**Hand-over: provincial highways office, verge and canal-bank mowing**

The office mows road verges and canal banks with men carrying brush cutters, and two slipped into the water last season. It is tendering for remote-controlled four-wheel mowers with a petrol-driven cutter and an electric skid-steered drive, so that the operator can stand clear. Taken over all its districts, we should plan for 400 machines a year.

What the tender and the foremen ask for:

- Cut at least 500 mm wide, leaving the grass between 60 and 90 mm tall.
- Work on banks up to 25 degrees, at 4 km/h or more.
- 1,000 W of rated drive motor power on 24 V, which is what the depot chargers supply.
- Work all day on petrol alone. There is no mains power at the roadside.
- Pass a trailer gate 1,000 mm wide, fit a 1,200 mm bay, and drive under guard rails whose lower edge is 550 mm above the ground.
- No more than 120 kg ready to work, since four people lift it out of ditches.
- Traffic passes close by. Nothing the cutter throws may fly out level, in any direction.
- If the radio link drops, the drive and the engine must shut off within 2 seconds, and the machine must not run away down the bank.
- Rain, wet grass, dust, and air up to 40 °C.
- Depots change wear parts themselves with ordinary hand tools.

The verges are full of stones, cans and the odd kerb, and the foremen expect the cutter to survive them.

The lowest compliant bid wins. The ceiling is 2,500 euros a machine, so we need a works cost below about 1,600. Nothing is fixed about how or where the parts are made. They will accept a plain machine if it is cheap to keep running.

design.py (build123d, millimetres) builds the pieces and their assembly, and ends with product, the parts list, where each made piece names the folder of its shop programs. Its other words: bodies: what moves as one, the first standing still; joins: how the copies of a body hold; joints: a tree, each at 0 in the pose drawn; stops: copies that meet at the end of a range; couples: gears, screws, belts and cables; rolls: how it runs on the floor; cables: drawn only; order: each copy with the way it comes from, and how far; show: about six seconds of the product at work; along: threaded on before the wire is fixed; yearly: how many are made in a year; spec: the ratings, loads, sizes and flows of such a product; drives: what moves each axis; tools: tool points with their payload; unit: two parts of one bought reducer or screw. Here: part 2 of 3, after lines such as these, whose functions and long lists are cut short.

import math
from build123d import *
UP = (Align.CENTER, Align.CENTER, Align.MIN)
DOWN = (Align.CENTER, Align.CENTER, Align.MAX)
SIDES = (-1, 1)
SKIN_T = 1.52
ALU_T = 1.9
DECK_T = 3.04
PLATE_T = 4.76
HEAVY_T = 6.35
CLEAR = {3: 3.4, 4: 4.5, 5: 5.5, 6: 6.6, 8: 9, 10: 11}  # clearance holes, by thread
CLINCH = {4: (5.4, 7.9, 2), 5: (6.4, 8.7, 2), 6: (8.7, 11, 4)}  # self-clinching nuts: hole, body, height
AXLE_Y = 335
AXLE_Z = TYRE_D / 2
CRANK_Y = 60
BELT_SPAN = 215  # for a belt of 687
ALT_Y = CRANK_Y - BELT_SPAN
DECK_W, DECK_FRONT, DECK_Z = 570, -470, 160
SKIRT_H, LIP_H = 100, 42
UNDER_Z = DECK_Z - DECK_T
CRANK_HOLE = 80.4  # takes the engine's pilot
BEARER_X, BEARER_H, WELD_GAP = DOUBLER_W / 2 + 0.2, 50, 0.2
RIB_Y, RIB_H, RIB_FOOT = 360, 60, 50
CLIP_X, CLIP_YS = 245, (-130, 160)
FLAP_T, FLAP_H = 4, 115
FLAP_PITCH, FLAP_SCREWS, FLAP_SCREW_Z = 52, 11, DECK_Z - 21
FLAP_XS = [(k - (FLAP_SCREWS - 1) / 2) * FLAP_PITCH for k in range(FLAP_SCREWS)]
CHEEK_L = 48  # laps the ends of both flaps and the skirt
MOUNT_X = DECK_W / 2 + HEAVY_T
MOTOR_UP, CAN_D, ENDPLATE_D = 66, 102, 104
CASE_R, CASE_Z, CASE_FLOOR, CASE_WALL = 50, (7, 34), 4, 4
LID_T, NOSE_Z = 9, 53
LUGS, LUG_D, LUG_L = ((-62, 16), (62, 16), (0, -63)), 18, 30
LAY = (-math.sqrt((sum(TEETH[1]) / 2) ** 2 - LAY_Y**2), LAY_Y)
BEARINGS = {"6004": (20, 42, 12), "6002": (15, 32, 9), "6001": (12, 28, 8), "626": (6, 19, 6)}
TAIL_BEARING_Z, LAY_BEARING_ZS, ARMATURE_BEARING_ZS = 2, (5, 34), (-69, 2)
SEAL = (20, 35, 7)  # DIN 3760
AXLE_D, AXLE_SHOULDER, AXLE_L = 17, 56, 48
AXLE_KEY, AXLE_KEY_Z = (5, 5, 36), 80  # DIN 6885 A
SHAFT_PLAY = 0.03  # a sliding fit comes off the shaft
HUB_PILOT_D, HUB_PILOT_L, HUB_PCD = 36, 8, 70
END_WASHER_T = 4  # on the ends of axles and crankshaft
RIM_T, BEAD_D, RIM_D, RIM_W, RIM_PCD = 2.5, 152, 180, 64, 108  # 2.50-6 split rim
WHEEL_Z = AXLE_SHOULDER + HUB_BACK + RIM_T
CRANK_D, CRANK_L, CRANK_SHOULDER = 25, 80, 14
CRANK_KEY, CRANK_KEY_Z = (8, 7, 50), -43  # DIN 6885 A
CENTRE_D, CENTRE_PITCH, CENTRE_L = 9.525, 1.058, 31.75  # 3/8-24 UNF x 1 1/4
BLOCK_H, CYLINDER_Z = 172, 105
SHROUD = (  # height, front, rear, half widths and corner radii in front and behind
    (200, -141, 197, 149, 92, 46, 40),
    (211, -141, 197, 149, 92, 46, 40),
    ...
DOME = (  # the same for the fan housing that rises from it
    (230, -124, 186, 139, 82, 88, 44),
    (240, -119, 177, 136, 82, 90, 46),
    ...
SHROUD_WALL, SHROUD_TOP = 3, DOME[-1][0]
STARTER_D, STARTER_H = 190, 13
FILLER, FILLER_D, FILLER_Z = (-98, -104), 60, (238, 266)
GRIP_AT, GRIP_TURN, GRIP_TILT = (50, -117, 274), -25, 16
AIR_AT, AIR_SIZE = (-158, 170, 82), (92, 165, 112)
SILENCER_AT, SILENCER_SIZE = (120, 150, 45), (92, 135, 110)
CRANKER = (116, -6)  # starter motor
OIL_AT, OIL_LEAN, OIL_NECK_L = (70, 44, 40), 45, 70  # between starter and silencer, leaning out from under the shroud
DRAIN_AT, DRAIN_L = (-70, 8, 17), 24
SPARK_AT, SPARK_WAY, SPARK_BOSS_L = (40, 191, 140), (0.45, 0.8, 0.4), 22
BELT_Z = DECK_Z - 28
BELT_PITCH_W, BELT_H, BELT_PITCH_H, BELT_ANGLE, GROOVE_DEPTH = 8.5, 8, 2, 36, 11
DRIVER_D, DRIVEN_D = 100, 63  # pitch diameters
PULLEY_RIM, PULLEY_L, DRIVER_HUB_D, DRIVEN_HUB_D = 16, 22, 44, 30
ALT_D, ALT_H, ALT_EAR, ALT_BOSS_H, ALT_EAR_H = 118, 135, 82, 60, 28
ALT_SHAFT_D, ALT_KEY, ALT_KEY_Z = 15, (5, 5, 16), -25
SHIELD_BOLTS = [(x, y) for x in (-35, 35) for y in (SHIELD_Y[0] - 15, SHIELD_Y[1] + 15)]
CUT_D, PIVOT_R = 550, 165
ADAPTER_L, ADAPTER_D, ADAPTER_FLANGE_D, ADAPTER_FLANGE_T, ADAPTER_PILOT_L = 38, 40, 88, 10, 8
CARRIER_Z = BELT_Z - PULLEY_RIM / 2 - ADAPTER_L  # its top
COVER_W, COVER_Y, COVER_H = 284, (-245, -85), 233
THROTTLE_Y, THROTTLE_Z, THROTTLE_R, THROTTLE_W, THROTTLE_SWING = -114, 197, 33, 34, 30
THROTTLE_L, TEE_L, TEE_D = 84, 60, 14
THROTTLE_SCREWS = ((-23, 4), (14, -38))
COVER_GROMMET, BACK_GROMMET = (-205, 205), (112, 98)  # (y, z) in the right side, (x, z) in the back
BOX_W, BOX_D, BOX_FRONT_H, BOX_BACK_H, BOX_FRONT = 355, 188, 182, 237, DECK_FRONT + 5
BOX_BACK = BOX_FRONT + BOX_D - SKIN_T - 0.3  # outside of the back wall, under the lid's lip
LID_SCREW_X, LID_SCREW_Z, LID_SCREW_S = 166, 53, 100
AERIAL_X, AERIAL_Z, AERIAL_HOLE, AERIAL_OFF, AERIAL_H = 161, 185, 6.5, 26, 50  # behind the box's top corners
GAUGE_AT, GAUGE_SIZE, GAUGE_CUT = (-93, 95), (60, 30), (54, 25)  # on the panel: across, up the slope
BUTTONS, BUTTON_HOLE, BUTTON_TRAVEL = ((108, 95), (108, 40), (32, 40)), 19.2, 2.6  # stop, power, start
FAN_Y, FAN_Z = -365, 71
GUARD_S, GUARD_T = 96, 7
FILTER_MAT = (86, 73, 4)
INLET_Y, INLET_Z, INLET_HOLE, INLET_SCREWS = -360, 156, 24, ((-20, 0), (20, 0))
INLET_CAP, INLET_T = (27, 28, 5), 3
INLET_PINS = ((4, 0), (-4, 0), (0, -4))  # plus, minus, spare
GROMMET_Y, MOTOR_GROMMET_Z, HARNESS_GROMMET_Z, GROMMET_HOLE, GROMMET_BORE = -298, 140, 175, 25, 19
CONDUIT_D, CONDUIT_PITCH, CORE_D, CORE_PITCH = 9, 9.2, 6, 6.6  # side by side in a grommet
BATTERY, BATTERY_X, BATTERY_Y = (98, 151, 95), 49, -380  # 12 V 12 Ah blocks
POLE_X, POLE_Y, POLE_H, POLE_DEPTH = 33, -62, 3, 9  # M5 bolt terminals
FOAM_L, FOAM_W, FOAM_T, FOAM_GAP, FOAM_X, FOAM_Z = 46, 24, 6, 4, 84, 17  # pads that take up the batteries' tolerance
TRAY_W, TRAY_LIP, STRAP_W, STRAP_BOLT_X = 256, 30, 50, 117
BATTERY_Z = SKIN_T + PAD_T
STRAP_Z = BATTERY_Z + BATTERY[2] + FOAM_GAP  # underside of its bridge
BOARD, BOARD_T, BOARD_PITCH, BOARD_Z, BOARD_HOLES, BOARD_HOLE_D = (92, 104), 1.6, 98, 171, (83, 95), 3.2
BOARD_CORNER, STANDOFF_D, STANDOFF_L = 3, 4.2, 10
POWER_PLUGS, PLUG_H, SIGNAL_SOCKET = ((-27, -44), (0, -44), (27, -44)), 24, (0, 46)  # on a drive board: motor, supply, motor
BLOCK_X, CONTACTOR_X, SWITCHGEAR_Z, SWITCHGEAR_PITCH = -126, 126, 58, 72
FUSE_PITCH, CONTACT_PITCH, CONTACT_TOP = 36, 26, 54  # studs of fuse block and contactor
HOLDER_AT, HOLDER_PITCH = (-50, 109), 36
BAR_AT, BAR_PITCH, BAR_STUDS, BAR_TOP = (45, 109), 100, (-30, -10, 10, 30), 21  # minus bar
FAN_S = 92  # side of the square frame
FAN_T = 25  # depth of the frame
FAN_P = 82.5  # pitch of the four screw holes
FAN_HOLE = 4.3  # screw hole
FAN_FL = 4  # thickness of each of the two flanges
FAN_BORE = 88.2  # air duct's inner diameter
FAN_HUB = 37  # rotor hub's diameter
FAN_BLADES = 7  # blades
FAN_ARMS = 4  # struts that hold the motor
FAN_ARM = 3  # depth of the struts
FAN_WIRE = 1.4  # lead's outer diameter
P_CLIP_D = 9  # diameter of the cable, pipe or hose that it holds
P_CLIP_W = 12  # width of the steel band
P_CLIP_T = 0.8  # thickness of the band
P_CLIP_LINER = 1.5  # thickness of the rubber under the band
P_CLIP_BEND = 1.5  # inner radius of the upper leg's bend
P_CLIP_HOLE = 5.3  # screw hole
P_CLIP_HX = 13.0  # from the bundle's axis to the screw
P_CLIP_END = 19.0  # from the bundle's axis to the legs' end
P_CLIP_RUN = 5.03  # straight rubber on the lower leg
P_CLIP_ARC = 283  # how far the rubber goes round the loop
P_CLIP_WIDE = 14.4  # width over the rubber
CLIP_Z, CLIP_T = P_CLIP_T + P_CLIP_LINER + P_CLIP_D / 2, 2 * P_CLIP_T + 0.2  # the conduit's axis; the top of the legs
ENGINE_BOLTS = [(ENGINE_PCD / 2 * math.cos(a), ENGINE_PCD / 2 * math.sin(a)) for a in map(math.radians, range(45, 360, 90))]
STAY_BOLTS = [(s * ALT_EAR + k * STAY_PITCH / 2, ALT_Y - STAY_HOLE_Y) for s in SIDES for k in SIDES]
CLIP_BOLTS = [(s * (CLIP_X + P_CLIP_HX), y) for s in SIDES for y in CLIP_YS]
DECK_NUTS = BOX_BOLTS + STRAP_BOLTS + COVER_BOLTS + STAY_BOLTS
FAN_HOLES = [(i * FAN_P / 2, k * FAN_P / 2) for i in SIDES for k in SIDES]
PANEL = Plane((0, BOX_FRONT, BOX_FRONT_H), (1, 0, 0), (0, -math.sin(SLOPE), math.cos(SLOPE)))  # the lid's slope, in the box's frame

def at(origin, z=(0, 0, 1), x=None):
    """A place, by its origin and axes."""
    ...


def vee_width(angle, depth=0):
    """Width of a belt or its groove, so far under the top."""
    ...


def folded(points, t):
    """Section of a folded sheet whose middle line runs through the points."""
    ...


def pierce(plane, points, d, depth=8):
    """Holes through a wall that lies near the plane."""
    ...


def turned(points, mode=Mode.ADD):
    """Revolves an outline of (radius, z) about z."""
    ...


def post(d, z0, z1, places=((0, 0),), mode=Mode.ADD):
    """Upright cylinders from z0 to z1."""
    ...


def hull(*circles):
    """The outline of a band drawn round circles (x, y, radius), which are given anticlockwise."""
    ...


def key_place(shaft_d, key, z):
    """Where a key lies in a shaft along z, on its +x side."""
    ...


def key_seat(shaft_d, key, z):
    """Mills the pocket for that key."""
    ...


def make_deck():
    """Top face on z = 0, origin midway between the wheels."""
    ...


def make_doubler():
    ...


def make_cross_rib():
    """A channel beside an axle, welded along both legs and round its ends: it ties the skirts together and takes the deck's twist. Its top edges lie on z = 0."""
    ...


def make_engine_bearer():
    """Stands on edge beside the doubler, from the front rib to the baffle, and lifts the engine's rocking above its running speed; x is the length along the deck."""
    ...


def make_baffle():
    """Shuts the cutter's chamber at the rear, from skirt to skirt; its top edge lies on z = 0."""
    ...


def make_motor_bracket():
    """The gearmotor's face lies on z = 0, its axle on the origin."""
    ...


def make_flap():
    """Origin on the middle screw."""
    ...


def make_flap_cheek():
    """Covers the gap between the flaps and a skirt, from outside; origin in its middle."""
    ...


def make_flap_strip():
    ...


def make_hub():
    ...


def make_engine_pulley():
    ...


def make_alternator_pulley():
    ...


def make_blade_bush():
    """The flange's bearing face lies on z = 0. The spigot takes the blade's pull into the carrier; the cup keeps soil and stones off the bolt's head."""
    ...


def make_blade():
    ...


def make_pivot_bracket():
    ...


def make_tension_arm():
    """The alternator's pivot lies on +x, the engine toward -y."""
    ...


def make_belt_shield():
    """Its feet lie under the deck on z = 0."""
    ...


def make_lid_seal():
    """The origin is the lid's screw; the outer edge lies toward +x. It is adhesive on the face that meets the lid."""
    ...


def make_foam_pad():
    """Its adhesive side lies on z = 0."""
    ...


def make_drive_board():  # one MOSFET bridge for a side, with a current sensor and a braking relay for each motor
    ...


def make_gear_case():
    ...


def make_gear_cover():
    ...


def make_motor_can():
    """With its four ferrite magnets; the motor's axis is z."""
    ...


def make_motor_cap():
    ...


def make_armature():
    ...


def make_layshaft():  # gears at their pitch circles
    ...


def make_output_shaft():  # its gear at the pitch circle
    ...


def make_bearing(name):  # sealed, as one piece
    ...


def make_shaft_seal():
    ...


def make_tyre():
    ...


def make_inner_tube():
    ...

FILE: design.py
def make_rim_half():
    t, seat, w = RIM_T, BEAD_D / 2, RIM_W / 2
    with BuildPart() as rim:
        section = folded([(HUB_PILOT_D / 2 + 0.15, t / 2), (seat - t / 2, t / 2), (seat - t / 2, w + t / 2 + 0.8), (RIM_D / 2 - t, w + t / 2 + 0.8), (RIM_D / 2 - t / 2, w + 8)], t)
        revolve(Plane.XZ * section, Axis.Z)
        with PolarLocations(HUB_PCD / 2, 4):
            Hole(CLEAR[8] / 2)
        with PolarLocations(RIM_PCD / 2, 4, 45):
            Hole(CLEAR[8] / 2)
        pierce(Plane.YZ.offset(seat), [(0, 12)], 9)  # valve
    return rim.part


# ---------------------------------------------------------------- engine, bought; its feet lie on z = 0


OIL_NECK = Pos(*OIL_AT) * Rot(0, OIL_LEAN, 0)
DRAIN, SPARK = at(DRAIN_AT, (-1, 0, 0)), Plane(SPARK_AT, z_dir=SPARK_WAY).location


def make_crankcase():
    with BuildPart() as case:
        turned([(0, -7), (CRANK_HOLE / 2 - 0.2, -7), (CRANK_HOLE / 2 - 0.2, 0), (78, 0), (88, 22), (88, 52), (93, 52), (93, 64), (84, 64), (80, BLOCK_H - 8), (72, BLOCK_H), (0, BLOCK_H)])
        post(25, 0, 26, ENGINE_BOLTS)
        with PolarLocations(84, 4, 45):
            Box(34, 18, 20, align=UP)
        with Locations((0, 0, 44)), PolarLocations(91, 6, 10):
            Cylinder(8, 28, align=UP)  # bosses of the sump's bolts
        with Locations((0, 135, CYLINDER_Z)):
            Box(78, 160, 78)  # cylinder and head
        with BuildSketch(*[Plane.XZ.offset(-y) for y in range(90, 205, 11)]):
            with Locations((0, CYLINDER_Z)):
                RectangleRounded(112, 112, 18)  # cooling fins
        extrude(amount=-3)
        with Locations(at((0, 189, CYLINDER_Z - 20), (1, 0, 0))):
            Cylinder(15, 2 * (SILENCER_AT[0] - SILENCER_SIZE[0] / 2))  # inlet and exhaust ports
        with Locations((CRANKER[0] - 22, CRANKER[1], BLOCK_H - 12)):
            Box(60, 44, 10, align=UP)  # carries the starter motor
        for place, d, length in ((OIL_NECK, 24, OIL_NECK_L), (DRAIN, 20, DRAIN_L), (SPARK, 18, SPARK_BOSS_L)):
            with Locations(place):
                Cylinder(d / 2, length, align=UP)  # oil filler, and the bosses of drain and spark plug
        with Locations(OIL_NECK * Pos(0, 0, OIL_NECK_L)):
            Cylinder(9, OIL_NECK_L + 20, align=DOWN, mode=Mode.SUBTRACT)
        with Locations(DRAIN * Pos(0, 0, DRAIN_L)):
            Cylinder(5, DRAIN_L + 10, align=DOWN, mode=Mode.SUBTRACT)
        turned([(0, 12), (68, 12), (78, 30), (72, BLOCK_H - 14), (0, BLOCK_H - 14)], Mode.SUBTRACT)
        with Locations(at((0, 60, CYLINDER_Z), (0, 1, 0))):
            Cylinder(35, 105, align=UP, mode=Mode.SUBTRACT)  # bore
        post(30, -7, BLOCK_H, mode=Mode.SUBTRACT)
        post(8, 0, 22, ENGINE_BOLTS, Mode.SUBTRACT)
    return case.part


def make_crankshaft():
    """With its flywheel and fan."""
    end, journal = (CRANK_D - SHAFT_PLAY) / 2, 15 - SHAFT_PLAY
    with BuildPart() as crank:
        turned([(0, 36 - CRANK_L), (CENTRE_D / 2, 36 - CRANK_L), (CENTRE_D / 2, -CRANK_L), (end - 1, -CRANK_L), (end, 1 - CRANK_L), (end, -CRANK_SHOULDER), (journal, -CRANK_SHOULDER),
                (journal, 12.2), (22, 12.2), (22, BLOCK_H - 14.2), (journal, BLOCK_H - 14.2), (journal, BLOCK_H + 6),
                (84, BLOCK_H + 6), (84, BLOCK_H + 42), (30, BLOCK_H + 42), (30, BLOCK_H + 80), (0, BLOCK_H + 80)])
        for z in (CYLINDER_Z - 31, CYLINDER_Z + 13):
            extrude(Plane.XY.offset(z) * hull((0, -8, 46), (0, 29, 22)), amount=18, dir=(0, 0, 1))  # webs
        post(46, CYLINDER_Z - 13, CYLINDER_Z + 13, mode=Mode.SUBTRACT)
        post(30, CYLINDER_Z - 13, CYLINDER_Z + 13, [(0, 29)])  # crank pin
        with Locations((0, 0, BLOCK_H + 42)), PolarLocations(65, 14):
            Box(34, 2.5, 26, rotation=(0, 0, 20), align=UP)  # fan blades
        key_seat(CRANK_D, CRANK_KEY, CRANK_KEY_Z)
    return crank.part


def make_dipstick():
    """The neck's mouth lies on z = 0."""
    with BuildPart() as dipstick:
        turned([(0, -OIL_NECK_L), (2, -OIL_NECK_L), (2, -14), (9, -12), (9, 0), (13, 0), (13, 5), (0, 5)])
        Box(6, 24, 20, align=UP)
        fillet(dipstick.edges().filter_by(Axis.X).group_by(Axis.Z)[-1], 6)
    return dipstick.part


def make_plug_cap():
    with BuildPart() as cap:
        turned([(0, 0), (7.5, 0), (7.5, 8), (6, 12), (6, 36), (0, 36)])
        fillet(cap.edges().sort_by(Axis.Z)[-1], 3)
    return cap.part


def make_valve_cover():
    with BuildPart() as cover:
        with BuildSketch(Plane.XZ.offset(-215)):
            with Locations((0, CYLINDER_Z)):
                RectangleRounded(92, 84, 10)
        extrude(amount=-3)
        with BuildSketch(Plane.XZ.offset(-218)):
            with Locations((0, CYLINDER_Z)):
                RectangleRounded(74, 68, 14)
        extrude(amount=-27)
        fillet(cover.faces().sort_by(Axis.Y)[-1].edges(), 7)
        with Locations(at((0, 218, CYLINDER_Z), (0, 1, 0))), GridLocations(78, 70, 2, 2):
            Cylinder(4.5, 5, align=UP)  # its bolts
    return cover.part


def shroud_body(rows, inset=0, past=0):
    """A loft through the rows, or a body that lies so far inside it."""
    sections = []
    for k, (z, front, rear, wide, narrow, r0, r1) in enumerate(rows):
        with BuildSketch(Plane.XY.offset(z - past - (inset - past) * k / (len(rows) - 1))) as section:
            Polygon((inset - wide, front + inset), (wide - inset, front + inset), (narrow - inset, rear - inset), (inset - narrow, rear - inset), align=None)
            fillet(section.vertices().group_by(Axis.Y)[0], r0 - inset)
            fillet(section.vertices().group_by(Axis.Y)[-1], r1 - inset)
        sections.append(section.sketch.face().outer_wire())
    return Solid.make_loft(sections)


def make_engine_shroud():
    with BuildPart() as shroud:
        add([shroud_body(SHROUD), shroud_body(DOME)])
        add(shroud_body(SHROUD, SHROUD_WALL, 1), mode=Mode.SUBTRACT)
        add(shroud_body(DOME, SHROUD_WALL, 1), mode=Mode.SUBTRACT)
        with BuildSketch(Plane.XY.offset(FILLER_Z[0] - 4)):  # wall of the well round the filler cap
            with Locations(FILLER):
                Circle(FILLER_D / 2 + 7)
        well = extrude(amount=40, mode=Mode.PRIVATE)
        add([well & shroud_body(rows, 1) for rows in (SHROUD, DOME)])
        post(FILLER_D + 8, FILLER_Z[0] - 1.5, SHROUD_TOP + 1, [FILLER], Mode.SUBTRACT)
        post(42, FILLER_Z[0] - 10, SHROUD_TOP, [FILLER], Mode.SUBTRACT)
        post(STARTER_D - 24, SHROUD_TOP - 8, SHROUD_TOP + 1, mode=Mode.SUBTRACT)  # air inlet
    return shroud.part


GRIP = Pos(*GRIP_AT) * Rot(0, 0, GRIP_TURN) * Rot(0, GRIP_TILT, 0)


def make_recoil_cover():
    r, z0 = STARTER_D / 2, SHROUD_TOP
    z1 = z0 + STARTER_H
    with BuildPart() as cover:
        turned([(0, z1), (38, z1), (39, z1 - 1), (r - 12, z1 - 3), (r - 4, z1 - 5), (r, z1 - 9), (r, z0),
                (r - 5, z0), (r - 6, z1 - 8), (r - 12, z1 - 6), (40, z1 - 4), (40, z0 - 14), (0, z0 - 14)])
        with BuildSketch(Plane.XY.offset(z0 + 2)):  # grille
            for ring, count in ((51, 24), (71, 36)):
                with PolarLocations(ring, count):
                    Rectangle(16, 6)
        extrude(amount=STARTER_H, mode=Mode.SUBTRACT)
        with Locations(at((GRIP_AT[0] - 2, GRIP_AT[1] + 30, z0), x=(math.cos(math.radians(GRIP_TURN + 45)), math.sin(math.radians(GRIP_TURN + 45)), 0))):
            Box(24, 28, 9, align=UP)  # rope guide
        add(GRIP * make_starter_grip(), mode=Mode.SUBTRACT)
    return cover.part


def make_shroud_spine():
    """The black tongue that runs from the recoil cover back over the cylinder."""
    with BuildPart() as spine:
        add(shroud_body(DOME, -3))
        with BuildSketch(Plane.XY.offset(SHROUD[-1][0])):
            Polygon((-62, 60), (62, 60), (40, 210), (-40, 210), align=None)
            Circle(STARTER_D / 2, mode=Mode.SUBTRACT)
        extrude(amount=40, mode=Mode.INTERSECT)
        add(shroud_body(DOME, -0.1), mode=Mode.SUBTRACT)
        with BuildSketch(Plane.XY.offset(SHROUD[-1][0])):
            with Locations((0, 138)), GridLocations(52, 0, 2, 1):
                SlotOverall(42, 10, rotation=90)
        extrude(amount=40, mode=Mode.SUBTRACT)
    return spine.part


def make_starter_grip():
    """Its bar lies along x, its neck along +y."""
    with BuildPart() as grip:
        with BuildSketch():
            with BuildLine():
                Polyline((-42, -4), (-42, 6), (-11, 9), (-8, 24), (8, 24), (11, 9), (42, 6), (42, -4))
                ThreePointArc((42, -4), (0, -12), (-42, -4))
            make_face()
        extrude(amount=10, both=True)
        fillet(grip.edges(), 3)
    return grip.part


def make_fuel_tank():
    with BuildPart() as tank:
        with BuildSketch(Plane.XY.offset(108)) as plan:
            with Locations((0, -88)):
                RectangleRounded(264, 96, 38)
            Circle(92, mode=Mode.SUBTRACT)
            fillet(plan.vertices().filter_by(lambda v: abs(math.hypot(v.X, v.Y) - 92) < 0.01), 6)
        extrude(amount=112)
        fillet(tank.faces().sort_by(Axis.Z)[0].edges(), 5)
        post(42, 215, FILLER_Z[0] + 10, [FILLER])
        with Locations((0, -86, 140)):
            Box(60, 16, 12)  # its lug on the crankcase
        add(make_crankcase(), mode=Mode.SUBTRACT)
        extrude(offset(plan.sketch, -3).moved(Location((0, 0, 4))), amount=105, dir=(0, 0, 1), mode=Mode.SUBTRACT)
        post(36, 210, FILLER_Z[0] + 10, [FILLER], Mode.SUBTRACT)
    return tank.part


def make_fuel_cap():
    h = FILLER_Z[1] - FILLER_Z[0]
    with BuildPart() as cap:
        Cylinder(FILLER_D / 2, h, align=UP)
        fillet(cap.edges().sort_by(Axis.Z)[-1], 4)
        with Locations((0, 0, 10)), PolarLocations(FILLER_D / 2 + 4, 10):
            Cylinder(6, h, align=UP, mode=Mode.SUBTRACT)
        post(36, h - 1, h, mode=Mode.SUBTRACT)
        post(42, 0, 10, mode=Mode.SUBTRACT)
    return cap.part


def make_air_cleaner():
    w, l, h = AIR_SIZE
    with BuildPart() as cleaner:
        with BuildSketch(Plane.XY.offset(30)):
            RectangleRounded(w, l, 30)
        extrude(amount=h - 30, taper=3)
        fillet(cleaner.faces().sort_by(Axis.Z)[-1].edges(), 16)
        with BuildSketch(Plane.XY.offset(24)):
            RectangleRounded(w + 6, l + 6, 33)  # seam of lid and base
        extrude(amount=6)
        with BuildSketch():
            RectangleRounded(w - 22, l - 40, 22)
        extrude(amount=24)
        with BuildSketch(Plane.XY.offset(h)):  # its knob
            Circle(18)
            with PolarLocations(21, 8):
                Circle(5, mode=Mode.SUBTRACT)
        extrude(amount=12)
        with BuildSketch(Plane.XY.offset(33)):
            RectangleRounded(w - 16, l - 16, 24)
        extrude(amount=h - 44, mode=Mode.SUBTRACT)
    return cleaner.part


def make_carburettor():  # with the governor's plate
    port, outer = SILENCER_SIZE[0] / 2 - SILENCER_AT[0], AIR_AT[0] + (AIR_SIZE[0] - 22) / 2
    with BuildPart() as carburettor:
        with Locations(((port + outer) / 2, 188, CYLINDER_Z - 20)):
            Box(port - outer, 38, 36)
        chamfer(carburettor.edges().filter_by(Axis.X), 7)
        post(44, 36, CYLINDER_Z - 36, [((port + outer) / 2, 188)])  # float bowl
        post(12, 28, 36, [((port + outer) / 2, 188)])
        with Locations((-100, 100, CYLINDER_Z - 16)):
            Box(3, 150, 14)
        with Locations((-100, 45, CYLINDER_Z - 10)):
            Box(3, 70, 74)
        with Locations((-110, 16, CYLINDER_Z - 30), (-110, 62, CYLINDER_Z + 20)):
            Box(20, 12, 14)  # cable clamp and speed lever
    return carburettor.part


def make_silencer():
    w, l, h = SILENCER_SIZE
    with BuildPart() as silencer:
        Box(w, l, h, align=UP)
        fillet(silencer.edges(), 16)
        with Locations((w / 2, 0, h / 2)), GridLocations(0, 14, 1, 7):
            Box(4, 6, h - 44, mode=Mode.SUBTRACT)  # slots of its guard
        with Locations(at((10, l / 2, 36), (0, 1, 0))):
            Cylinder(12, 14, align=UP)
        with Locations((0, 0, h / 2)):
            Box(w - 14, l - 14, h - 14, mode=Mode.SUBTRACT)
        pierce(Plane.XZ.offset(-l / 2), [(10, 36)], 20, 15)
    return silencer.part


def make_starter_motor():  # with its solenoid
    with BuildPart() as starter:
        post(44, 66, BLOCK_H - 12)
        chamfer(starter.edges().sort_by(Axis.Z)[0], 4)
        post(28, 76, 130, [(24, -14)])
        post(6, 66, 76, [(24, -8), (24, -20)])  # terminals
    return starter.part


def make_throttle_housing():
    """Its back lies on z = 0; the lever turns about z, and stands along +y."""
    with BuildPart() as housing:
        with BuildSketch():
            Circle(THROTTLE_R)
            with Locations((0, -24)):
                RectangleRounded(2 * THROTTLE_R - 16, 48, 8)
        extrude(amount=THROTTLE_W)
        chamfer(housing.faces().sort_by(Axis.Z)[-1].edges(), 3)
        with BuildSketch(Plane.XY.offset(THROTTLE_W / 2 - 1.6)):  # the lever's slot
            Circle(16.2)
            with PolarLocations(0, 2, -THROTTLE_SWING, 2 * THROTTLE_SWING, endpoint=True):
                Rectangle(12, 2 * THROTTLE_R, align=(Align.CENTER, Align.MIN))
            Polygon((0, 0), (2 * THROTTLE_R * math.tan(math.radians(THROTTLE_SWING)), 2 * THROTTLE_R), (-2 * THROTTLE_R * math.tan(math.radians(THROTTLE_SWING)), 2 * THROTTLE_R), align=None)
            Circle(4, mode=Mode.SUBTRACT)
        extrude(amount=3.2, mode=Mode.SUBTRACT)
        post(CLEAR[5], 0, THROTTLE_W, THROTTLE_SCREWS, Mode.SUBTRACT)
        post(11, 12, THROTTLE_W, THROTTLE_SCREWS, Mode.SUBTRACT)
    return housing.part


def make_throttle_lever():
    with BuildPart() as lever:
        with BuildSketch():
            Circle(16)
            Rectangle(12, THROTTLE_L, align=(Align.CENTER, Align.MIN))
            Circle(4.05, mode=Mode.SUBTRACT)
        extrude(amount=1.55, both=True)
        with Locations(at((0, THROTTLE_L - 34, 0), (0, 1, 0))):
            Cone(7.5, 10, 30, align=UP)
        with BuildPart(mode=Mode.PRIVATE) as tee:
            post(TEE_D, -TEE_L / 2, TEE_L / 2, [(0, THROTTLE_L)])
            fillet(tee.edges().filter_by(GeomType.CIRCLE), 3)
        add(tee.part)
    return lever.part


# ---------------------------------------------------------------- alternator and belt, bought; the pivot boss stands on z = 0


def make_alternator():
    r = ALT_D / 2
    with BuildPart() as body:
        turned([(0, -6), (22, -6), (24, 12), (r - 10, 14), (r, 26), (r, 58), (r - 2, 58), (r - 2, 78), (r, 78),
                (r, ALT_H - 22), (r - 12, ALT_H - 8), (22, ALT_H - 8), (20, ALT_H), (0, ALT_H)])
        extrude(Plane.XY.offset(ALT_EAR_H - 14) * hull((-ALT_EAR, 0, 12), (0, 0, 40)), amount=ALT_BOSS_H - ALT_EAR_H, dir=(0, 0, 1))
        extrude(Plane.XY.offset(ALT_EAR_H - 14) * hull((ALT_EAR, 0, 12), (0, 0, 40)), amount=14, dir=(0, 0, 1))
        post(26, 0, ALT_BOSS_H, [(-ALT_EAR, 0)])
        post(6, ALT_H - 10, ALT_H + 8, [(36, 12), (36, -12)])  # plus and minus studs
        turned([(0, 24), (r - 7, 26), (r - 7, 50), (44, 50), (44, 86), (r - 7, 86), (r - 7, ALT_H - 24), (0, ALT_H - 22)], Mode.SUBTRACT)
        with Locations((0, 0, 84)), PolarLocations(r, 18):
            Box(18, 7, 24, align=UP, mode=Mode.SUBTRACT)  # air inlets
        for a in (45, 225):
            with Locations((0, 0, 28)), PolarLocations(r, 7, a, 90, endpoint=True):
                Box(18, 10, 21, align=UP, mode=Mode.SUBTRACT)  # outlets, round the fan
        post(20, -6, ALT_H - 6, mode=Mode.SUBTRACT)
        post(10.3, 0, ALT_BOSS_H, [(-ALT_EAR, 0)], Mode.SUBTRACT)
        post(8, 0, ALT_EAR_H, [(ALT_EAR, 0)], Mode.SUBTRACT)
    return body.part


def make_alternator_rotor():
    seat, journal, low = (ALT_SHAFT_D - SHAFT_PLAY) / 2, 10 - SHAFT_PLAY, -CRANK_SHOULDER - PULLEY_L
    with BuildPart() as rotor:
        turned([(0, low - 12), (7, low - 12), (7, low + 1), (seat, low + 1.5), (seat, -CRANK_SHOULDER), (journal, -CRANK_SHOULDER), (journal, 24.6), (14, 24.8), (14, 42), (36, 42), (43, 50),
                (43, 86), (36, 94), (14, 94), (14, ALT_H - 22.8), (journal, ALT_H - 22.6), (journal, ALT_H - 6.2), (0, ALT_H - 6.2)])
        with Locations((0, 0, 28)), PolarLocations(36, 11):
            Box(26, 1.5, 15, align=UP)  # its fan
        key_seat(ALT_SHAFT_D, ALT_KEY, ALT_KEY_Z)
    return rotor.part


def make_belt():  # without its cogs
    """The engine's pulley is on the origin, the alternator's on +x."""
    r1, r2 = DRIVER_D / 2, DRIVEN_D / 2
    a = math.asin((r1 - r2) / BELT_SPAN)
    top1, top2 = (r1 * math.sin(a), r1 * math.cos(a)), (BELT_SPAN + r2 * math.sin(a), r2 * math.cos(a))
    back, low = vee_width(BELT_ANGLE) / 2, vee_width(BELT_ANGLE, BELT_H) / 2
    with BuildPart() as belt:
        with BuildLine() as pitch_line:
            Line(top1, top2)
            ThreePointArc(top2, (BELT_SPAN + r2, 0), (top2[0], -top2[1]))
            Line((top2[0], -top2[1]), (top1[0], -top1[1]))
            ThreePointArc((top1[0], -top1[1]), (-r1, 0), top1)
        with BuildSketch(Plane((*top1, 0), (math.sin(a), math.cos(a), 0), (math.cos(a), -math.sin(a), 0))):
            Polygon((BELT_PITCH_H, -back), (BELT_PITCH_H, back), (BELT_PITCH_H - BELT_H, low), (BELT_PITCH_H - BELT_H, -low), align=None)
        sweep(path=pitch_line.wire())
    return belt.part


# ---------------------------------------------------------------- electrics, bought; a panel's outside lies on z = 0


def make_battery():
    w, l, h = BATTERY
    with BuildPart() as battery:
        with BuildSketch():
            RectangleRounded(w, l, 4)
        extrude(amount=h)
        poles = [(s * POLE_X, POLE_Y) for s in SIDES]  # plus at -x, minus at +x
        post(14, h, h + POLE_H, poles)
        post(5, h + POLE_H - POLE_DEPTH, h + POLE_H, poles, Mode.SUBTRACT)
    return battery.part


def make_fuse_block():
    """The upper stud takes the battery's plus, the lower one is fused."""
    with BuildPart() as block:
        with BuildSketch():
            RectangleRounded(36, SWITCHGEAR_PITCH + 14, 6)
        extrude(amount=4)
        Box(32, 54, 18, align=UP)
        with Locations((0, 0, 18)):
            Box(12, 20, 8, align=UP)  # strip fuse
        post(5, 18, 30, [(0, s * FUSE_PITCH / 2) for s in SIDES])
        post(CLEAR[4], 0, 4, [(0, s * SWITCHGEAR_PITCH / 2) for s in SIDES], Mode.SUBTRACT)
    return block.part


def make_minus_bar():
    """A brass bar on an insulating foot; no stud takes more than two lugs."""
    with BuildPart() as bar:
        with BuildSketch():
            SlotOverall(BAR_PITCH + 14, 14)
        extrude(amount=4)
        Box(BAR_STUDS[-1] - BAR_STUDS[0] + 18, 14, 9, align=UP)
        post(5, 9, BAR_TOP, [(x, 0) for x in BAR_STUDS])
        post(CLEAR[4], 0, 4, [(s * BAR_PITCH / 2, 0) for s in SIDES], Mode.SUBTRACT)
    return bar.part


def make_fuse_holder():
    with BuildPart() as holder:
        with BuildSketch():
            SlotOverall(HOLDER_PITCH + 12, 12)
        extrude(amount=4)
        Box(24, 16, 12, align=UP)
        with Locations((0, 4, 12)):
            Box(19, 5, 8, align=UP)  # blade fuse
        with Locations((0, -4, 12)), GridLocations(12, 0, 2, 1):
            Box(6.3, 0.8, 8, align=UP)  # tabs
        post(CLEAR[4], 0, 4, [(s * HOLDER_PITCH / 2, 0) for s in SIDES], Mode.SUBTRACT)
    return holder.part


def make_contactor():
    with BuildPart() as contactor:
        with BuildSketch():
            SlotOverall(SWITCHGEAR_PITCH + 14, 22, rotation=90)
        extrude(amount=4)
        with BuildSketch():
            RectangleRounded(40, 48, 8)
        extrude(amount=38)
        post(6, 38, CONTACT_TOP, [(0, s * CONTACT_PITCH / 2) for s in SIDES])  # main contacts
        with Locations((0, 0, 38)), GridLocations(26, 0, 2, 1):
            Box(0.8, 6.3, 8, align=UP)  # coil
        post(CLEAR[4], 0, 4, [(0, s * SWITCHGEAR_PITCH / 2) for s in SIDES], Mode.SUBTRACT)
    return contactor.part


def make_receiver():
    with BuildPart() as receiver:
        Box(47, 26, 15, align=UP)
        chamfer(receiver.edges().group_by(Axis.Z)[-1], 1.5)
        with Locations((0, 13, 7)):
            Box(22, 8, 8, mode=Mode.SUBTRACT)  # bay of its pins
    return receiver.part


def make_aerial():
    """A right-angle stub on an SMA bulkhead; the stub stands along +y."""
    with BuildPart() as aerial:
        hexagon(8, 3)
        post(6.35, -9, 0)
        post(9, 3, AERIAL_OFF + 5)
        with Locations(at((0, 0, AERIAL_OFF), (0, 1, 0))):
            Cone(4.2, 3.5, AERIAL_H, align=UP)
        fillet(aerial.edges().sort_by(Axis.Y)[-1], 2)
    return aerial.part


def make_power_plug():  # the soldered socket and the lead's plug as one piece
    with BuildPart() as plug:
        with BuildSketch() as outline:
            Rectangle(15.5, 8.2)
            chamfer(outline.vertices().group_by(Axis.X)[0], 2.5)  # its key
        extrude(amount=PLUG_H)
        with Locations((0, 0, PLUG_H - 4)), GridLocations(0, 8.2, 1, 2):
            Box(9, 1, 5, mode=Mode.SUBTRACT)  # grips
    return plug.part


def make_gauge():
    w, l = GAUGE_CUT
    with BuildPart() as gauge:
        with BuildSketch():
            RectangleRounded(*GAUGE_SIZE, 2)
        extrude(amount=3)
        with BuildSketch():
            RectangleRounded(w - 0.3, l - 0.3, 1)
        extrude(amount=-18)
        for s in SIDES:  # snaps that spring out behind the panel
            with BuildSketch(Plane.XZ):
                Polygon((s * (w / 2 - 0.5), -SKIN_T - 0.05), (s * (w / 2 + 0.6), -SKIN_T - 0.05), (s * (w / 2 - 0.5), -SKIN_T - 8), align=None)
            extrude(amount=4, both=True)
        with Locations((0, 0, 2)):
            Box(GAUGE_SIZE[0] - 8, GAUGE_SIZE[1] - 8, 1, align=UP, mode=Mode.SUBTRACT)
        add(make_gauge_window(), mode=Mode.SUBTRACT)
    return gauge.part


def make_gauge_window():
    with BuildPart() as window:
        with Locations((0, 0, 1)):
            Box(GAUGE_SIZE[0] - 5, GAUGE_SIZE[1] - 5, 1.2, align=UP)  # its rim lies under the bezel
    return window.part


def make_lamp_body():
    with BuildPart() as body:
        post(29, 0, 3)
        post(22, -42, 0)
        add(make_lamp_lens(), mode=Mode.SUBTRACT)
        with Locations((0, 0, -42)), GridLocations(24, 0, 2, 1):
            Box(22, 13.6, 9, align=UP, mode=Mode.SUBTRACT)  # terminal bays
    return body.part


def make_lamp_lens():
    with BuildPart() as lens:
        post(27, 3, 16)
        fillet(lens.edges().sort_by(Axis.Z)[-1], 4)
        turned([(0, 3), (8, 3), (8, -1), (9.2, -1), (8, -4), (0, -4)])  # snaps into the body
    return lens.part


def make_lamp_nut():
    with BuildPart() as nut:
        with BuildSketch():
            Circle(14.5)
            Circle(11, mode=Mode.SUBTRACT)
            with PolarLocations(15, 12):
                Circle(1.5, mode=Mode.SUBTRACT)
        extrude(amount=5)
    return nut.part


def make_button_body():
    with BuildPart() as body:
        turned([(0, -30), (8.5, -30), (8.5, -16), (9.5, -16), (9.5, 0), (11, 0), (11, 1.2), (10.2, 2), (7.35, 2), (7.35, -0.5 - BUTTON_TRAVEL), (0, -0.5 - BUTTON_TRAVEL)])
        with Locations((0, 0, -30)), GridLocations(4.75, 0, 3, 1):
            Box(0.5, 2.8, 7, align=DOWN)
    return body.part


def make_button():
    with BuildPart() as button:
        post(14.5, -0.5, 2.3)
        fillet(button.edges().sort_by(Axis.Z)[-1], 0.25)
    return button.part


def make_fan_frame():
    with BuildPart() as frame:
        with BuildSketch(Plane.XY, Plane.XY.offset(FAN_T - FAN_FL)):
            RectangleRounded(FAN_S, FAN_S, (FAN_S - FAN_P) * 0.42)
        extrude(amount=FAN_FL)
        with Locations((0, 0, FAN_T / 2)):
            Cylinder(FAN_S / 2 - 0.2, FAN_T)
            Cylinder(FAN_BORE / 2, FAN_T, mode=Mode.SUBTRACT)
        with Locations((0, 0, FAN_ARM / 2)):
            Cylinder(FAN_HUB / 2, FAN_ARM)  # motor's base, with the circuit board inside
        reach = (FAN_BORE + 1 - FAN_HUB) / 2 + 1
        for k in range(FAN_ARMS):
            with Locations(Location((0, 0, 0), (0, 0, 360 / FAN_ARMS * k - 90)) * Location((FAN_HUB / 2 - 1 + reach / 2, 0, FAN_ARM / 2))):
                Box(reach, 2 * FAN_WIRE + 1.4, FAN_ARM)
        with Locations(*[(x, y, FAN_T / 2) for x in (-FAN_P / 2, FAN_P / 2) for y in (-FAN_P / 2, FAN_P / 2)]):
            Cylinder(FAN_HOLE / 2, FAN_T, mode=Mode.SUBTRACT)
        with Locations((0, -FAN_HUB / 2 + 1 - FAN_S / 2, FAN_WIRE / 2)):
            Box(2 * FAN_WIRE + 0.1, FAN_S, FAN_WIRE + 0.1, mode=Mode.SUBTRACT)  # the leads' channel, out through the flange
    return frame.part


def make_fan_rotor():
    low, high = FAN_ARM + 0.4, FAN_T - 0.5
    tall, tip = high - low - 0.8, FAN_BORE / 2 - 0.012 * FAN_S - 0.1
    with BuildPart() as blade:
        for r, lean in ((FAN_HUB / 2 - 0.6, 48), (tip + 2, 28)):
            c, s = math.cos(math.radians(lean)), math.sin(math.radians(lean))
            half = tall / s / 2 * 0.94
            with BuildSketch(Plane((r, 0, (low + high) / 2), (0, c, s), (1, 0, 0))):
                with BuildLine():
                    ThreePointArc((-half, 0), (0, half * 0.14 + 0.5 + FAN_S / 150), (half, 0))
                    ThreePointArc((half, 0), (0, half * 0.14), (-half, 0))
                make_face()
        loft()
        with Locations((0, 0, (low + high) / 2)):
            Cylinder(tip, high - low, mode=Mode.INTERSECT)
    with BuildPart() as rotor:
        with Locations((0, 0, (low + high) / 2)):
            Cylinder(FAN_HUB / 2, high - low)
        fillet(rotor.edges().group_by(Axis.Z)[-1], FAN_HUB * 0.04)
        for k in range(FAN_BLADES):
            add(blade.part.rotate(Axis.Z, 360 / FAN_BLADES * k))
    return rotor.part


def make_fan_leads():
    start, end = -FAN_HUB / 2 + 0.9, -FAN_S / 2 - 12  # the first 12 mm of about 300
    with BuildPart() as leads:
        with Locations(*[Location((x, (start + end) / 2, FAN_WIRE / 2), (90, 0, 0)) for x in (-FAN_WIRE / 2, FAN_WIRE / 2)]):
            Cylinder(FAN_WIRE / 2 - 0.02, start - end)
    return leads.part


def make_fan_guard():
    with BuildPart() as guard:
        with BuildSketch():
            RectangleRounded(GUARD_S, GUARD_S, 5)
        extrude(amount=GUARD_T)
        chamfer(guard.edges().group_by(Axis.Z)[-1], 1.5)
        with BuildSketch():  # louvres
            with GridLocations(0, 5.6, 1, 13):
                Rectangle(GUARD_S - 14, 3)
        extrude(amount=GUARD_T, mode=Mode.SUBTRACT)
        Box(*FILTER_MAT, align=UP, mode=Mode.SUBTRACT)
        post(FAN_HOLE, 0, GUARD_T, FAN_HOLES, Mode.SUBTRACT)
    return guard.part


def make_filter_mat():
    with BuildPart() as mat:
        Box(*FILTER_MAT, align=UP)
    return mat.part


def make_charging_socket():
    """Its contacts are female, so that nothing live lies bare."""
    w, h, t = INLET_CAP
    with BuildPart() as socket:
        with BuildSketch():
            add(hull((*INLET_SCREWS[0], 5), (0, 0, h / 2 + 1)))
            mirror(about=Plane.YZ)
            RectangleRounded(w + 1, h + 2, 3)
        extrude(amount=INLET_T)
        with Locations((0, h / 2 - 1, INLET_T)), GridLocations(w - 3, 0, 2, 1):
            Box(3, 4, t + 1, align=UP)  # lugs of the cap's hinge
        post(INLET_HOLE - 0.4, -19, 0)
        turned([(7.8, INLET_T), (9.8, INLET_T), (9.8, -12), (7.8, -12)], Mode.SUBTRACT)  # takes the plug's shell
        post(2.5, -12, INLET_T, INLET_PINS, Mode.SUBTRACT)
        post(2.5, -24, -19, INLET_PINS)  # solder cups
        post(CLEAR[3], 0, INLET_T, INLET_SCREWS, Mode.SUBTRACT)
    return socket.part


def make_socket_cap():
    w, h, t = INLET_CAP
    with BuildPart() as cap:
        with BuildSketch():
            with Locations((0, -2)):
                RectangleRounded(w, h - 3, 4)
        extrude(amount=t)
        chamfer(cap.edges().group_by(Axis.Z)[-1], 1)
        with Locations(at((0, h / 2 - 2, t / 2 + 0.5), (1, 0, 0))):
            Cylinder(t / 2, w - 6)  # knuckle
    return cap.part


def grommet(opening):
    """A blind grommet whose skin is pierced to grip the cables."""
    bore, hole, rim = GROMMET_BORE / 2, GROMMET_HOLE / 2, GROMMET_HOLE / 2 + 3
    with BuildPart() as ring:
        turned([(0, 0), (bore, 0), (bore, 1.5), (bore + 0.5, 2), (rim - 1, 2), (rim, 1), (rim, 0), (hole, 0), (hole, -SKIN_T), (rim, -SKIN_T), (rim, -SKIN_T - 1),
                (rim - 1, -SKIN_T - 2), (bore + 0.5, -SKIN_T - 2), (bore, -SKIN_T - 1.5), (bore, -1), (0, -1)])
        extrude(opening, amount=2, both=True, mode=Mode.SUBTRACT)
    return ring.part


def make_conduit_grommet():
    with BuildSketch() as opening:
        SlotCenterToCenter(CONDUIT_PITCH, CONDUIT_D, rotation=90)
    return grommet(opening.sketch)


def make_harness_grommet(rows=2):
    with BuildSketch() as opening:
        with GridLocations(CORE_PITCH, CORE_PITCH, 2, rows):
            Circle(CORE_D / 2)
    return grommet(opening.sketch)


def make_p_clip_band():
    r, b = P_CLIP_D / 2 + P_CLIP_LINER + P_CLIP_T / 2, P_CLIP_BEND + P_CLIP_T / 2  # to the middle of the band: the loop, the upper leg's bend
    zl, zu = r + P_CLIP_T / 2, 1.5 * P_CLIP_T + 0.2
    fall = math.asin((zl - zu - b) / (r + b))
    xb = (r + b) * math.cos(fall)
    deg = math.degrees(fall)
    with BuildPart() as band:
        with BuildLine(Plane.XZ) as path:
            Line((P_CLIP_END, P_CLIP_T / 2), (0, P_CLIP_T / 2))
            CenterArc((0, zl), r, -90, -270 - deg)
            CenterArc((xb, zu + b), b, 180 - deg, 90 + deg)
            Line((xb, zu), (P_CLIP_END, zu))
        with BuildSketch(Plane(origin=(P_CLIP_END, 0, P_CLIP_T / 2), x_dir=(0, 1, 0), z_dir=(-1, 0, 0))):
            Rectangle(P_CLIP_W, P_CLIP_T)
        sweep(path=path.line)
        with Locations((P_CLIP_HX, 0)):
            Cylinder(P_CLIP_HOLE / 2, 10, mode=Mode.SUBTRACT)
        fillet(band.edges().filter_by(Axis.Z).group_by(Axis.X)[-1], 0.4 * P_CLIP_W)  # the legs' rounded ends
    return band.part


def make_p_clip_liner():
    r = P_CLIP_D / 2 + P_CLIP_LINER  # the band's inside
    zl = r + P_CLIP_T
    with BuildPart() as liner:
        with BuildSketch(Plane.YZ) as channel:  # a channel that grips the band's edges
            with Locations((0, (P_CLIP_T + P_CLIP_LINER - 0.8) / 2)):
                Rectangle(P_CLIP_WIDE, P_CLIP_T + P_CLIP_LINER + 0.8)
            with Locations((0, P_CLIP_T / 2)):
                Rectangle(P_CLIP_W + 0.1, P_CLIP_T + 0.1, mode=Mode.SUBTRACT)
            with Locations((0, -0.5)):
                Rectangle(P_CLIP_W - 4, 1.2, mode=Mode.SUBTRACT)
        extrude(amount=P_CLIP_RUN)
        revolve(channel.sketch, axis=Axis((0, 0, zl), (0, 1, 0)), revolution_arc=P_CLIP_ARC)
        split(bisect_by=Plane.XY)  # the screw presses the lips flat on the face below
    return liner.part


# ---------------------------------------------------------------- fasteners

HEX = {3: (5.5, 2, 2.4), 4: (7, 2.8, 3.2), 6: (10, 4, 5.2), 8: (13, 5.3, 6.8), 10: (16, 6.4, 8.4)}  # across flats, head, nut
FLANGED = {6: (10, 6.6, 14.2, 1.1), 8: (13, 8.1, 18, 1.2), 10: (15, 9.2, 22.3, 1.5)}  # DIN 6921: across flats, head, flange, its edge
PAN = {3: (5.6, 2.4), 4: (8, 3.1), 5: (9.5, 3.7)}  # ISO 7045: head, its height
LOCK_CROWN = 1.4  # DIN 6927
PITCH = {3: 0.5, 4: 0.7, 5: 0.8, 6: 1, 8: 1.25, 10: 1.5}


def hexagon(flats, height):
    with BuildSketch() as outline:
        RegularPolygon(flats / 2, 6, major_radius=False)
    extrude(outline.sketch, amount=height)
    Cone(0.475 * flats + 1.732 * height, 0.475 * flats, height, align=UP, mode=Mode.INTERSECT)


def shank(d, length):
    turned([(0, 0), (d / 2, 0), (d / 2, 0.1 * d - length), (0.4 * d, -length), (0, -length)])


def make_hex_bolt(d, length, flats=None, head=None):
    with BuildPart() as bolt:
        hexagon(flats or HEX[d][0], head or HEX[d][1])
        shank(d, length)
    return bolt.part


def make_flange_bolt(d, length):
    flats, head, rim, edge = FLANGED[d]
    with BuildPart() as bolt:
        hexagon(flats, head)
        turned([(0, 0), (rim / 2, 0), (rim / 2, edge), (flats / 2 - 0.2, 2 * edge), (0, 2 * edge)])
        shank(d, length)
    return bolt.part


def make_flange_nut(d, crown=0):
    """With a crown, it is squeezed there to lock."""
    flats, _, rim, edge = FLANGED[d]
    with BuildPart() as nut:
        hexagon(flats, d + crown)
        turned([(0, 0), (rim / 2, 0), (rim / 2, edge), (flats / 2 - 0.2, 2 * edge), (0, 2 * edge)])
        post(d, 0, d + crown, mode=Mode.SUBTRACT)
    return nut.part


def make_nut(d, flats=None, height=None, collar=0):
    """With a collar, it holds a nylon insert."""
    flats, height = flats or HEX[d][0], height or HEX[d][2]
    with BuildPart() as nut:
        hexagon(flats, height)
        if collar:
            turned([(0, height), (0.47 * flats, height), (0.4 * flats, height + collar), (0, height + collar)])
        post(d, 0, height + collar, mode=Mode.SUBTRACT)
    return nut.part


def make_pan_screw(d, length):
    head, h = PAN[d]
    with BuildPart() as screw:
        post(head, 0, h)
        fillet(screw.edges().sort_by(Axis.Z)[-1], 0.55 * h)
        with Locations((0, 0, h)), PolarLocations(0, 2, 0, 180):
            Box(0.55 * head, 0.2 * d, h, mode=Mode.SUBTRACT)
        shank(d, length)
    return screw.part

def make_button_screw(length):
    """ISO 7380, M6."""
    with BuildPart() as screw:
        with BuildSketch(Plane.XZ):
            with BuildLine():
                Polyline((2.4, 3.3), (0, 3.3), (0, 0), (5.25, 0), (5.25, 0.5))
                RadiusArc((5.25, 0.5), (2.4, 3.3), -5.5)
            make_face()
        revolve(axis=Axis.Z)
        with BuildSketch(Plane.XY.offset(1.2)):
            RegularPolygon(2, 6, major_radius=False)
        extrude(amount=3, mode=Mode.SUBTRACT)
        shank(6, length)
    return screw.part


def make_ring(bore, outside, height):
    """A washer, or a standoff."""
    with BuildPart() as ring:
        post(outside, 0, height)
        post(bore, 0, height, mode=Mode.SUBTRACT)
    return ring.part


def make_clinch_nut(d):
    hole, body, height = CLINCH[d]
    with BuildPart() as nut:
        turned([(d / 2, -0.9), (hole / 2, -0.9), (hole / 2, 0), (body / 2, 0), (body / 2, height), (d / 2, height)])
    return nut.part


def make_stud(d, length):
    with BuildPart() as stud:
        turned([(0, 0), (d / 2, 0), (d / 2, length - 0.1 * d), (0.4 * d, length), (0, length)])
    return stud.part


def make_key(size):
    width, height, length = size
    with BuildPart() as key:
        with BuildSketch():
            SlotOverall(length, width)
        extrude(amount=height)
        chamfer(key.edges().filter_by(Plane.XY), 0.3)
    return key.part


# ---------------------------------------------------------------- places

FLIP = Rot(180, 0, 0)
CORNERS = {"front left": (-1, -1), "front right": (1, -1), "rear left": (-1, 1), "rear right": (1, 1)}
ON_DECK = Pos(0, 0, DECK_Z)
MOUNTS = [at((sx * MOUNT_X, sy * AXLE_Y, AXLE_Z), (sx, 0, 0), (0, sx, 0)) for sx, sy in CORNERS.values()]
MOTORS = [m * Pos(0, MOTOR_UP, 0) for m in MOUNTS]
WHEELS = [m * Pos(0, 0, WHEEL_Z) * Rot(0, 0, 45) for m in MOUNTS]
ENGINE, ALTERNATOR = Pos(0, CRANK_Y, DECK_Z), Pos(0, ALT_Y, DECK_Z)
CUTTER = Pos(0, CRANK_Y, CARRIER_Z - HEAVY_T) * Rot(0, 0, 90)  # the carrier's underside
PIVOTS = [CUTTER * Rot(0, 0, a) * Pos(PIVOT_R, 0, 0) for a in (0, 180)]
CLIPS = [Pos(s * CLIP_X, y, DECK_Z) * Rot(0, 0, 90 - 90 * s) for s in SIDES for y in CLIP_YS]
FLAP = at((0, DECK_FRONT, FLAP_SCREW_Z), (0, -1, 0))
THROTTLE = at((COVER_W / 2, THROTTLE_Y, DECK_Z + THROTTLE_Z), (1, 0, 0))
ON_PANEL = ON_DECK * PANEL.location
LID_SCREWS = [at((s * LID_SCREW_X, BOX_FRONT, DECK_Z + LID_SCREW_Z), (0, -1, 0)) for s in SIDES] + [ON_PANEL * Pos(s * LID_SCREW_X, LID_SCREW_S) for s in SIDES]
GUARDS = [at((s * BOX_W / 2, FAN_Y, DECK_Z + FAN_Z), (s, 0, 0), (0, s, 0)) for s in SIDES]
FAN = GUARDS[0] * Pos(0, 0, -SKIN_T) * FLIP
INLET = at((-BOX_W / 2, INLET_Y, DECK_Z + INLET_Z), (-1, 0, 0), (0, -1, 0))
PLATE = at((0, BOX_BACK - SKIN_T, DECK_Z), (0, -1, 0))
BOARDS = [PLATE * Pos(k * BOARD_PITCH, BOARD_Z, STANDOFF_L) for k in (-1, 0, 1)]
BATTERIES = [ON_DECK * Pos(s * BATTERY_X, BATTERY_Y, BATTERY_Z) for s in SIDES]
FOAM_PADS = [  # on the tray's front lip, on the strap's legs, and under its bridge where that is stiff
    *[at((s * BATTERY_X, BATTERY_Y - BATTERY[1] / 2 - FOAM_GAP, DECK_Z + FOAM_Z), (0, 1, 0)) for s in SIDES],
    *[at((s * (BATTERY_X + BATTERY[0] / 2 + FOAM_GAP), BATTERY_Y, DECK_Z + FOAM_Z), (-s, 0, 0)) for s in SIDES],
    *[at((s * FOAM_X, BATTERY_Y, DECK_Z + STRAP_Z), (0, 0, -1), (0, 1, 0)) for s in SIDES],
]
FUSE_BLOCK, CONTACTOR = (PLATE * Pos(x, SWITCHGEAR_Z, ALU_T) for x in (BLOCK_X, CONTACTOR_X))
FUSE_HOLDER, MINUS_BAR = (PLATE * Pos(*p, ALU_T) for p in (HOLDER_AT, BAR_AT))
POLES = [b * Pos(s * POLE_X, POLE_Y, BATTERY[2] + POLE_H) for b in BATTERIES for s in SIDES]
AERIALS = [at((s * AERIAL_X, BOX_BACK, DECK_Z + AERIAL_Z), (0, 1, 0), (-1, 0, 0)) for s in SIDES]
RECEIVER = ON_DECK * Pos(0, BATTERY_Y - STRAP_W / 5, STRAP_Z + SKIN_T)
GROMMETS = [
    *[at((s * BOX_W / 2, GROMMET_Y, DECK_Z + MOTOR_GROMMET_Z), (s, 0, 0)) for s in SIDES],
    at((BOX_W / 2, GROMMET_Y, DECK_Z + HARNESS_GROMMET_Z), (1, 0, 0)),
    at((COVER_W / 2, COVER_GROMMET[0], DECK_Z + COVER_GROMMET[1]), (1, 0, 0)),
    at((BACK_GROMMET[0], COVER_Y[1], DECK_Z + BACK_GROMMET[1]), (0, 1, 0)),
]

if __name__ == "__main__":
    bracket, rib, hub, blade, bush, drive_board = make_motor_bracket(), make_cross_rib(), make_hub(), make_blade(), make_blade_bush(), make_drive_board()
    gear_case, gear_cover, can, cap, seal = make_gear_case(), make_gear_cover(), make_motor_can(), make_motor_cap(), make_shaft_seal()
    armature, layshaft, output_shaft = make_armature(), make_layshaft(), make_output_shaft()
    bearing = {name: make_bearing(name) for name in BEARINGS}
    tyre, tube, rim, battery, foam, plug, guard = make_tyre(), make_inner_tube(), make_rim_half(), make_battery(), make_foam_pad(), make_power_plug(), make_fan_guard()
    bearer, lid_seal, mat, aerial = make_engine_bearer(), make_lid_seal(), make_filter_mat(), make_aerial()
    flap, cheek = make_flap(), make_flap_cheek()
    conduit_grommet, harness_grommet = make_conduit_grommet(), make_harness_grommet()
    clip_band, clip_liner = make_p_clip_band(), make_p_clip_liner()
    button_body, button, button_nut = make_button_body(), make_button(), make_nut(19, 22, 3)
    flanged = {size: make_flange_bolt(*size) for size in ((6, 12), (6, 16), (8, 16), (8, 25), (8, 50), (10, 20))}
    pan = {size: make_pan_screw(*size) for size in ((3, 6), (3, 10), (4, 6), (4, 16), (4, 20), (5, 8), (5, 20))}
    clinch = {d: make_clinch_nut(d) for d in CLINCH}
    serrated = {d: make_flange_nut(d) for d in (8, 10)}
    rim_nut, blade_nut, aerial_nut = make_nut(8), make_flange_nut(10, LOCK_CROWN), make_nut(6.35, 8, 2)
    lock_nut = {3: make_nut(3, collar=1.6), 4: make_nut(4, collar=1.8), 6: make_nut(6, collar=1.8)}
    hub_screw, rim_bolt, blade_bolt, flap_screw = make_hex_bolt(8, 25), make_hex_bolt(8, 16), make_hex_bolt(10, 30), make_button_screw(25)
    axle_key, hub_washer, standoff, stud = make_key(AXLE_KEY), make_ring(8.4, 28, END_WASHER_T), make_ring(3, STANDOFF_D, STANDOFF_L), make_stud(4, 12)
    hub_end, adapter_end, pulley_foot = WHEEL_Z - RIM_T + HUB_PILOT_L, CARRIER_Z - ADAPTER_PILOT_L, BELT_Z - PULLEY_RIM / 2

    assembly = Compound(children=[
        ON_DECK * make_deck(),  # Deck-1
        Pos(0, CRANK_Y, UNDER_Z - PLATE_T) * make_doubler(),  # Engine doubler-1
        *[Rot(0, 0, a) * Pos(0, RIB_Y, UNDER_Z) * rib for a in (180, 0)],  # Cross rib
        Pos(0, CRANK_Y, UNDER_Z) * make_baffle(),  # Baffle-1
        *[at((s * (BEARER_X + PLATE_T / 2) - PLATE_T / 2, 0, UNDER_Z), (1, 0, 0)) * bearer for s in SIDES],  # Engine bearer
        *[m * bracket for m in MOUNTS],  # Motor bracket
        *[Pos(x, y, UNDER_Z) * FLIP * clinch[6] for x, y in DECK_NUTS],  # Clinch nut M6
        *[Pos(x, y, DECK_Z) * clinch[6] for x, y in SHIELD_BOLTS],  # Clinch nut M6
        *[Pos(x, y, UNDER_Z) * FLIP * clinch[5] for x, y in CLIP_BOLTS],  # Clinch nut M5
        *[p * clip_band for p in CLIPS],  # Clip band
        *[p * clip_liner for p in CLIPS],  # Clip liner
        *[Pos(x, y, DECK_Z + CLIP_T) * pan[5, 8] for x, y in CLIP_BOLTS],  # Screw M5x8
        *[at((s * DECK_W / 2, DECK_FRONT - 2 * FLAP_T + CHEEK_L / 2, DECK_Z - SKIRT_H / 2), (s, 0, 0)) * cheek for s in SIDES],  # Flap cheek
        *[FLAP * Pos(0, 0, FLAP_T) * Rot(0, a, 0) * flap for a in (180, 0)],  # Flap
        FLAP * Pos(0, 0, 2 * FLAP_T) * make_flap_strip(),  # Flap strip-1
        *[FLAP * Pos(x, 0, 2 * FLAP_T + DECK_T) * flap_screw for x in FLAP_XS],  # Flap screw
        *[FLAP * Pos(x, 0, -DECK_T) * FLIP * lock_nut[6] for x in FLAP_XS],  # Flap nut

        *[m * gear_case for m in MOUNTS],  # Gear case
        *[m * gear_cover for m in MOUNTS],  # Gear cover
        *[m * can for m in MOTORS],  # Motor can
        *[m * cap for m in MOTORS],  # Motor cap
        *[m * armature for m in MOTORS],  # Armature
        *[m * Pos(*LAY) * layshaft for m in MOUNTS],  # Layshaft
        *[m * output_shaft for m in MOUNTS],  # Output shaft
        *[m * Pos(0, 0, z) * bearing["6001"] for m in MOTORS for z in ARMATURE_BEARING_ZS],  # Armature bearing 6001
        *[m * Pos(*LAY, z) * bearing["626"] for m in MOUNTS for z in LAY_BEARING_ZS],  # Layshaft bearing 626
        *[m * Pos(0, 0, TAIL_BEARING_Z) * bearing["6002"] for m in MOUNTS],  # Tail bearing 6002
        *[m * Pos(0, 0, CASE_Z[1]) * bearing["6004"] for m in MOUNTS],  # Output bearing 6004
        *[m * Pos(0, 0, NOSE_Z - SEAL[2]) * seal for m in MOUNTS],  # Shaft seal
        *[m * Pos(x, y, LUG_L) * flanged[8, 50] for m in MOUNTS for x, y in LUGS],  # Motor bolt
        *[m * Pos(x, y, -HEAVY_T - DECK_T * (AXLE_Z + y < DECK_Z)) * FLIP * serrated[8] for m in MOUNTS for x, y in LUGS],  # Motor nut

        *[m * key_place(AXLE_D, AXLE_KEY, AXLE_KEY_Z) * axle_key for m in MOUNTS],  # Axle key
        *[m * Pos(0, 0, WHEEL_Z - RIM_T) * hub for m in MOUNTS],  # Hub
        *[m * Pos(0, 0, hub_end) * hub_washer for m in MOUNTS],  # Hub washer
        *[m * Pos(0, 0, hub_end + END_WASHER_T) * hub_screw for m in MOUNTS],  # Hub screw
        *[w * rim for w in WHEELS],  # Outer rim
        *[w * FLIP * rim for w in WHEELS],  # Inner rim
        *[at(w.position, (1, 0, 0)) * tyre for w in WHEELS],  # Tyre
        *[w * tube for w in WHEELS],  # Inner tube
        *[w * p * Pos(0, 0, RIM_T) * rim_bolt for w in WHEELS for p in PolarLocations(RIM_PCD / 2, 4, 45)],  # Rim bolt
        *[w * p * Pos(0, 0, -RIM_T) * FLIP * rim_nut for w in WHEELS for p in PolarLocations(RIM_PCD / 2, 4, 45)],  # Rim nut
        *[w * p * Pos(0, 0, RIM_T) * flanged[8, 16] for w in WHEELS for p in PolarLocations(HUB_PCD / 2, 4)],  # Bolt M8x16

        ENGINE * make_crankcase(),  # Crankcase-1
        ENGINE * make_crankshaft(),  # Crankshaft-1
        ENGINE * OIL_NECK * Pos(0, 0, OIL_NECK_L) * make_dipstick(),  # Dipstick-1
        ENGINE * DRAIN * Pos(0, 0, DRAIN_L) * make_flange_bolt(10, 15),  # Drain plug-1
        ENGINE * SPARK * Pos(0, 0, SPARK_BOSS_L) * make_plug_cap(),  # Plug cap-1
        ENGINE * make_valve_cover(),  # Valve cover-1
        ENGINE * make_engine_shroud(),  # Engine shroud-1
        ENGINE * make_recoil_cover(),  # Recoil cover-1
        ENGINE * make_shroud_spine(),  # Shroud spine-1
        ENGINE * GRIP * make_starter_grip(),  # Starter grip-1
        ENGINE * make_fuel_tank(),  # Fuel tank-1
        ENGINE * Pos(*FILLER, FILLER_Z[0]) * make_fuel_cap(),  # Fuel cap-1
        ENGINE * Pos(*AIR_AT) * make_air_cleaner(),  # Air cleaner-1
        ENGINE * make_carburettor(),  # Carburettor-1
        ENGINE * Pos(*SILENCER_AT) * make_silencer(),  # Silencer-1
        ENGINE * Pos(*CRANKER) * make_starter_motor(),  # Starter motor-1
        *[Pos(x, CRANK_Y + y, UNDER_Z - PLATE_T) * FLIP * flanged[8, 25] for x, y in ENGINE_BOLTS],  # Engine bolt

        ALTERNATOR * make_alternator(),  # Alternator-1
        ALTERNATOR * make_alternator_rotor(),  # Alternator rotor-1
        ALTERNATOR * Pos(-ALT_EAR, 0, 0) * Rot(0, 0, 180) * make_pivot_bracket(),  # Pivot bracket-1
        ALTERNATOR * Pos(ALT_EAR, 0, 0) * Rot(0, 0, 180) * make_tension_arm(),  # Tension arm-1
        *[Pos(x, y, DECK_Z + PLATE_T) * flanged[6, 16] for x, y in STAY_BOLTS],  # Stay bolt
        ALTERNATOR * Pos(-ALT_EAR, 0, ALT_BOSS_H + PLATE_T) * make_hex_bolt(10, 80),  # Pivot bolt-1
        Pos(-ALT_EAR, ALT_Y, UNDER_Z) * FLIP * serrated[10],  # Pivot nut-1
        ALTERNATOR * Pos(ALT_EAR, 0, ALT_EAR_H + PLATE_T) * flanged[8, 16],  # Bolt M8x16
        ALTERNATOR * key_place(ALT_SHAFT_D, ALT_KEY, ALT_KEY_Z) * make_key(ALT_KEY),  # Alternator key-1
        Pos(0, ALT_Y, BELT_Z) * make_alternator_pulley(),  # Alternator pulley-1
        Pos(0, ALT_Y, pulley_foot) * FLIP * make_ring(15, 28, 2.5),  # Pulley washer-1
        Pos(0, ALT_Y, pulley_foot - 2.5) * FLIP * make_nut(14, 21, 7),  # Pulley nut-1
        ENGINE * key_place(CRANK_D, CRANK_KEY, CRANK_KEY_Z) * make_key(CRANK_KEY),  # Crank key-1
        Pos(0, CRANK_Y, BELT_Z) * make_engine_pulley(),  # Engine pulley-1
        Pos(0, CRANK_Y, BELT_Z) * Rot(0, 0, -90) * make_belt(),  # Belt-1
        Pos(0, 0, UNDER_Z) * make_belt_shield(),  # Belt shield-1
        *[Pos(x, y, UNDER_Z - SKIN_T) * FLIP * flanged[6, 12] for x, y in SHIELD_BOLTS],  # Bolt M6x12
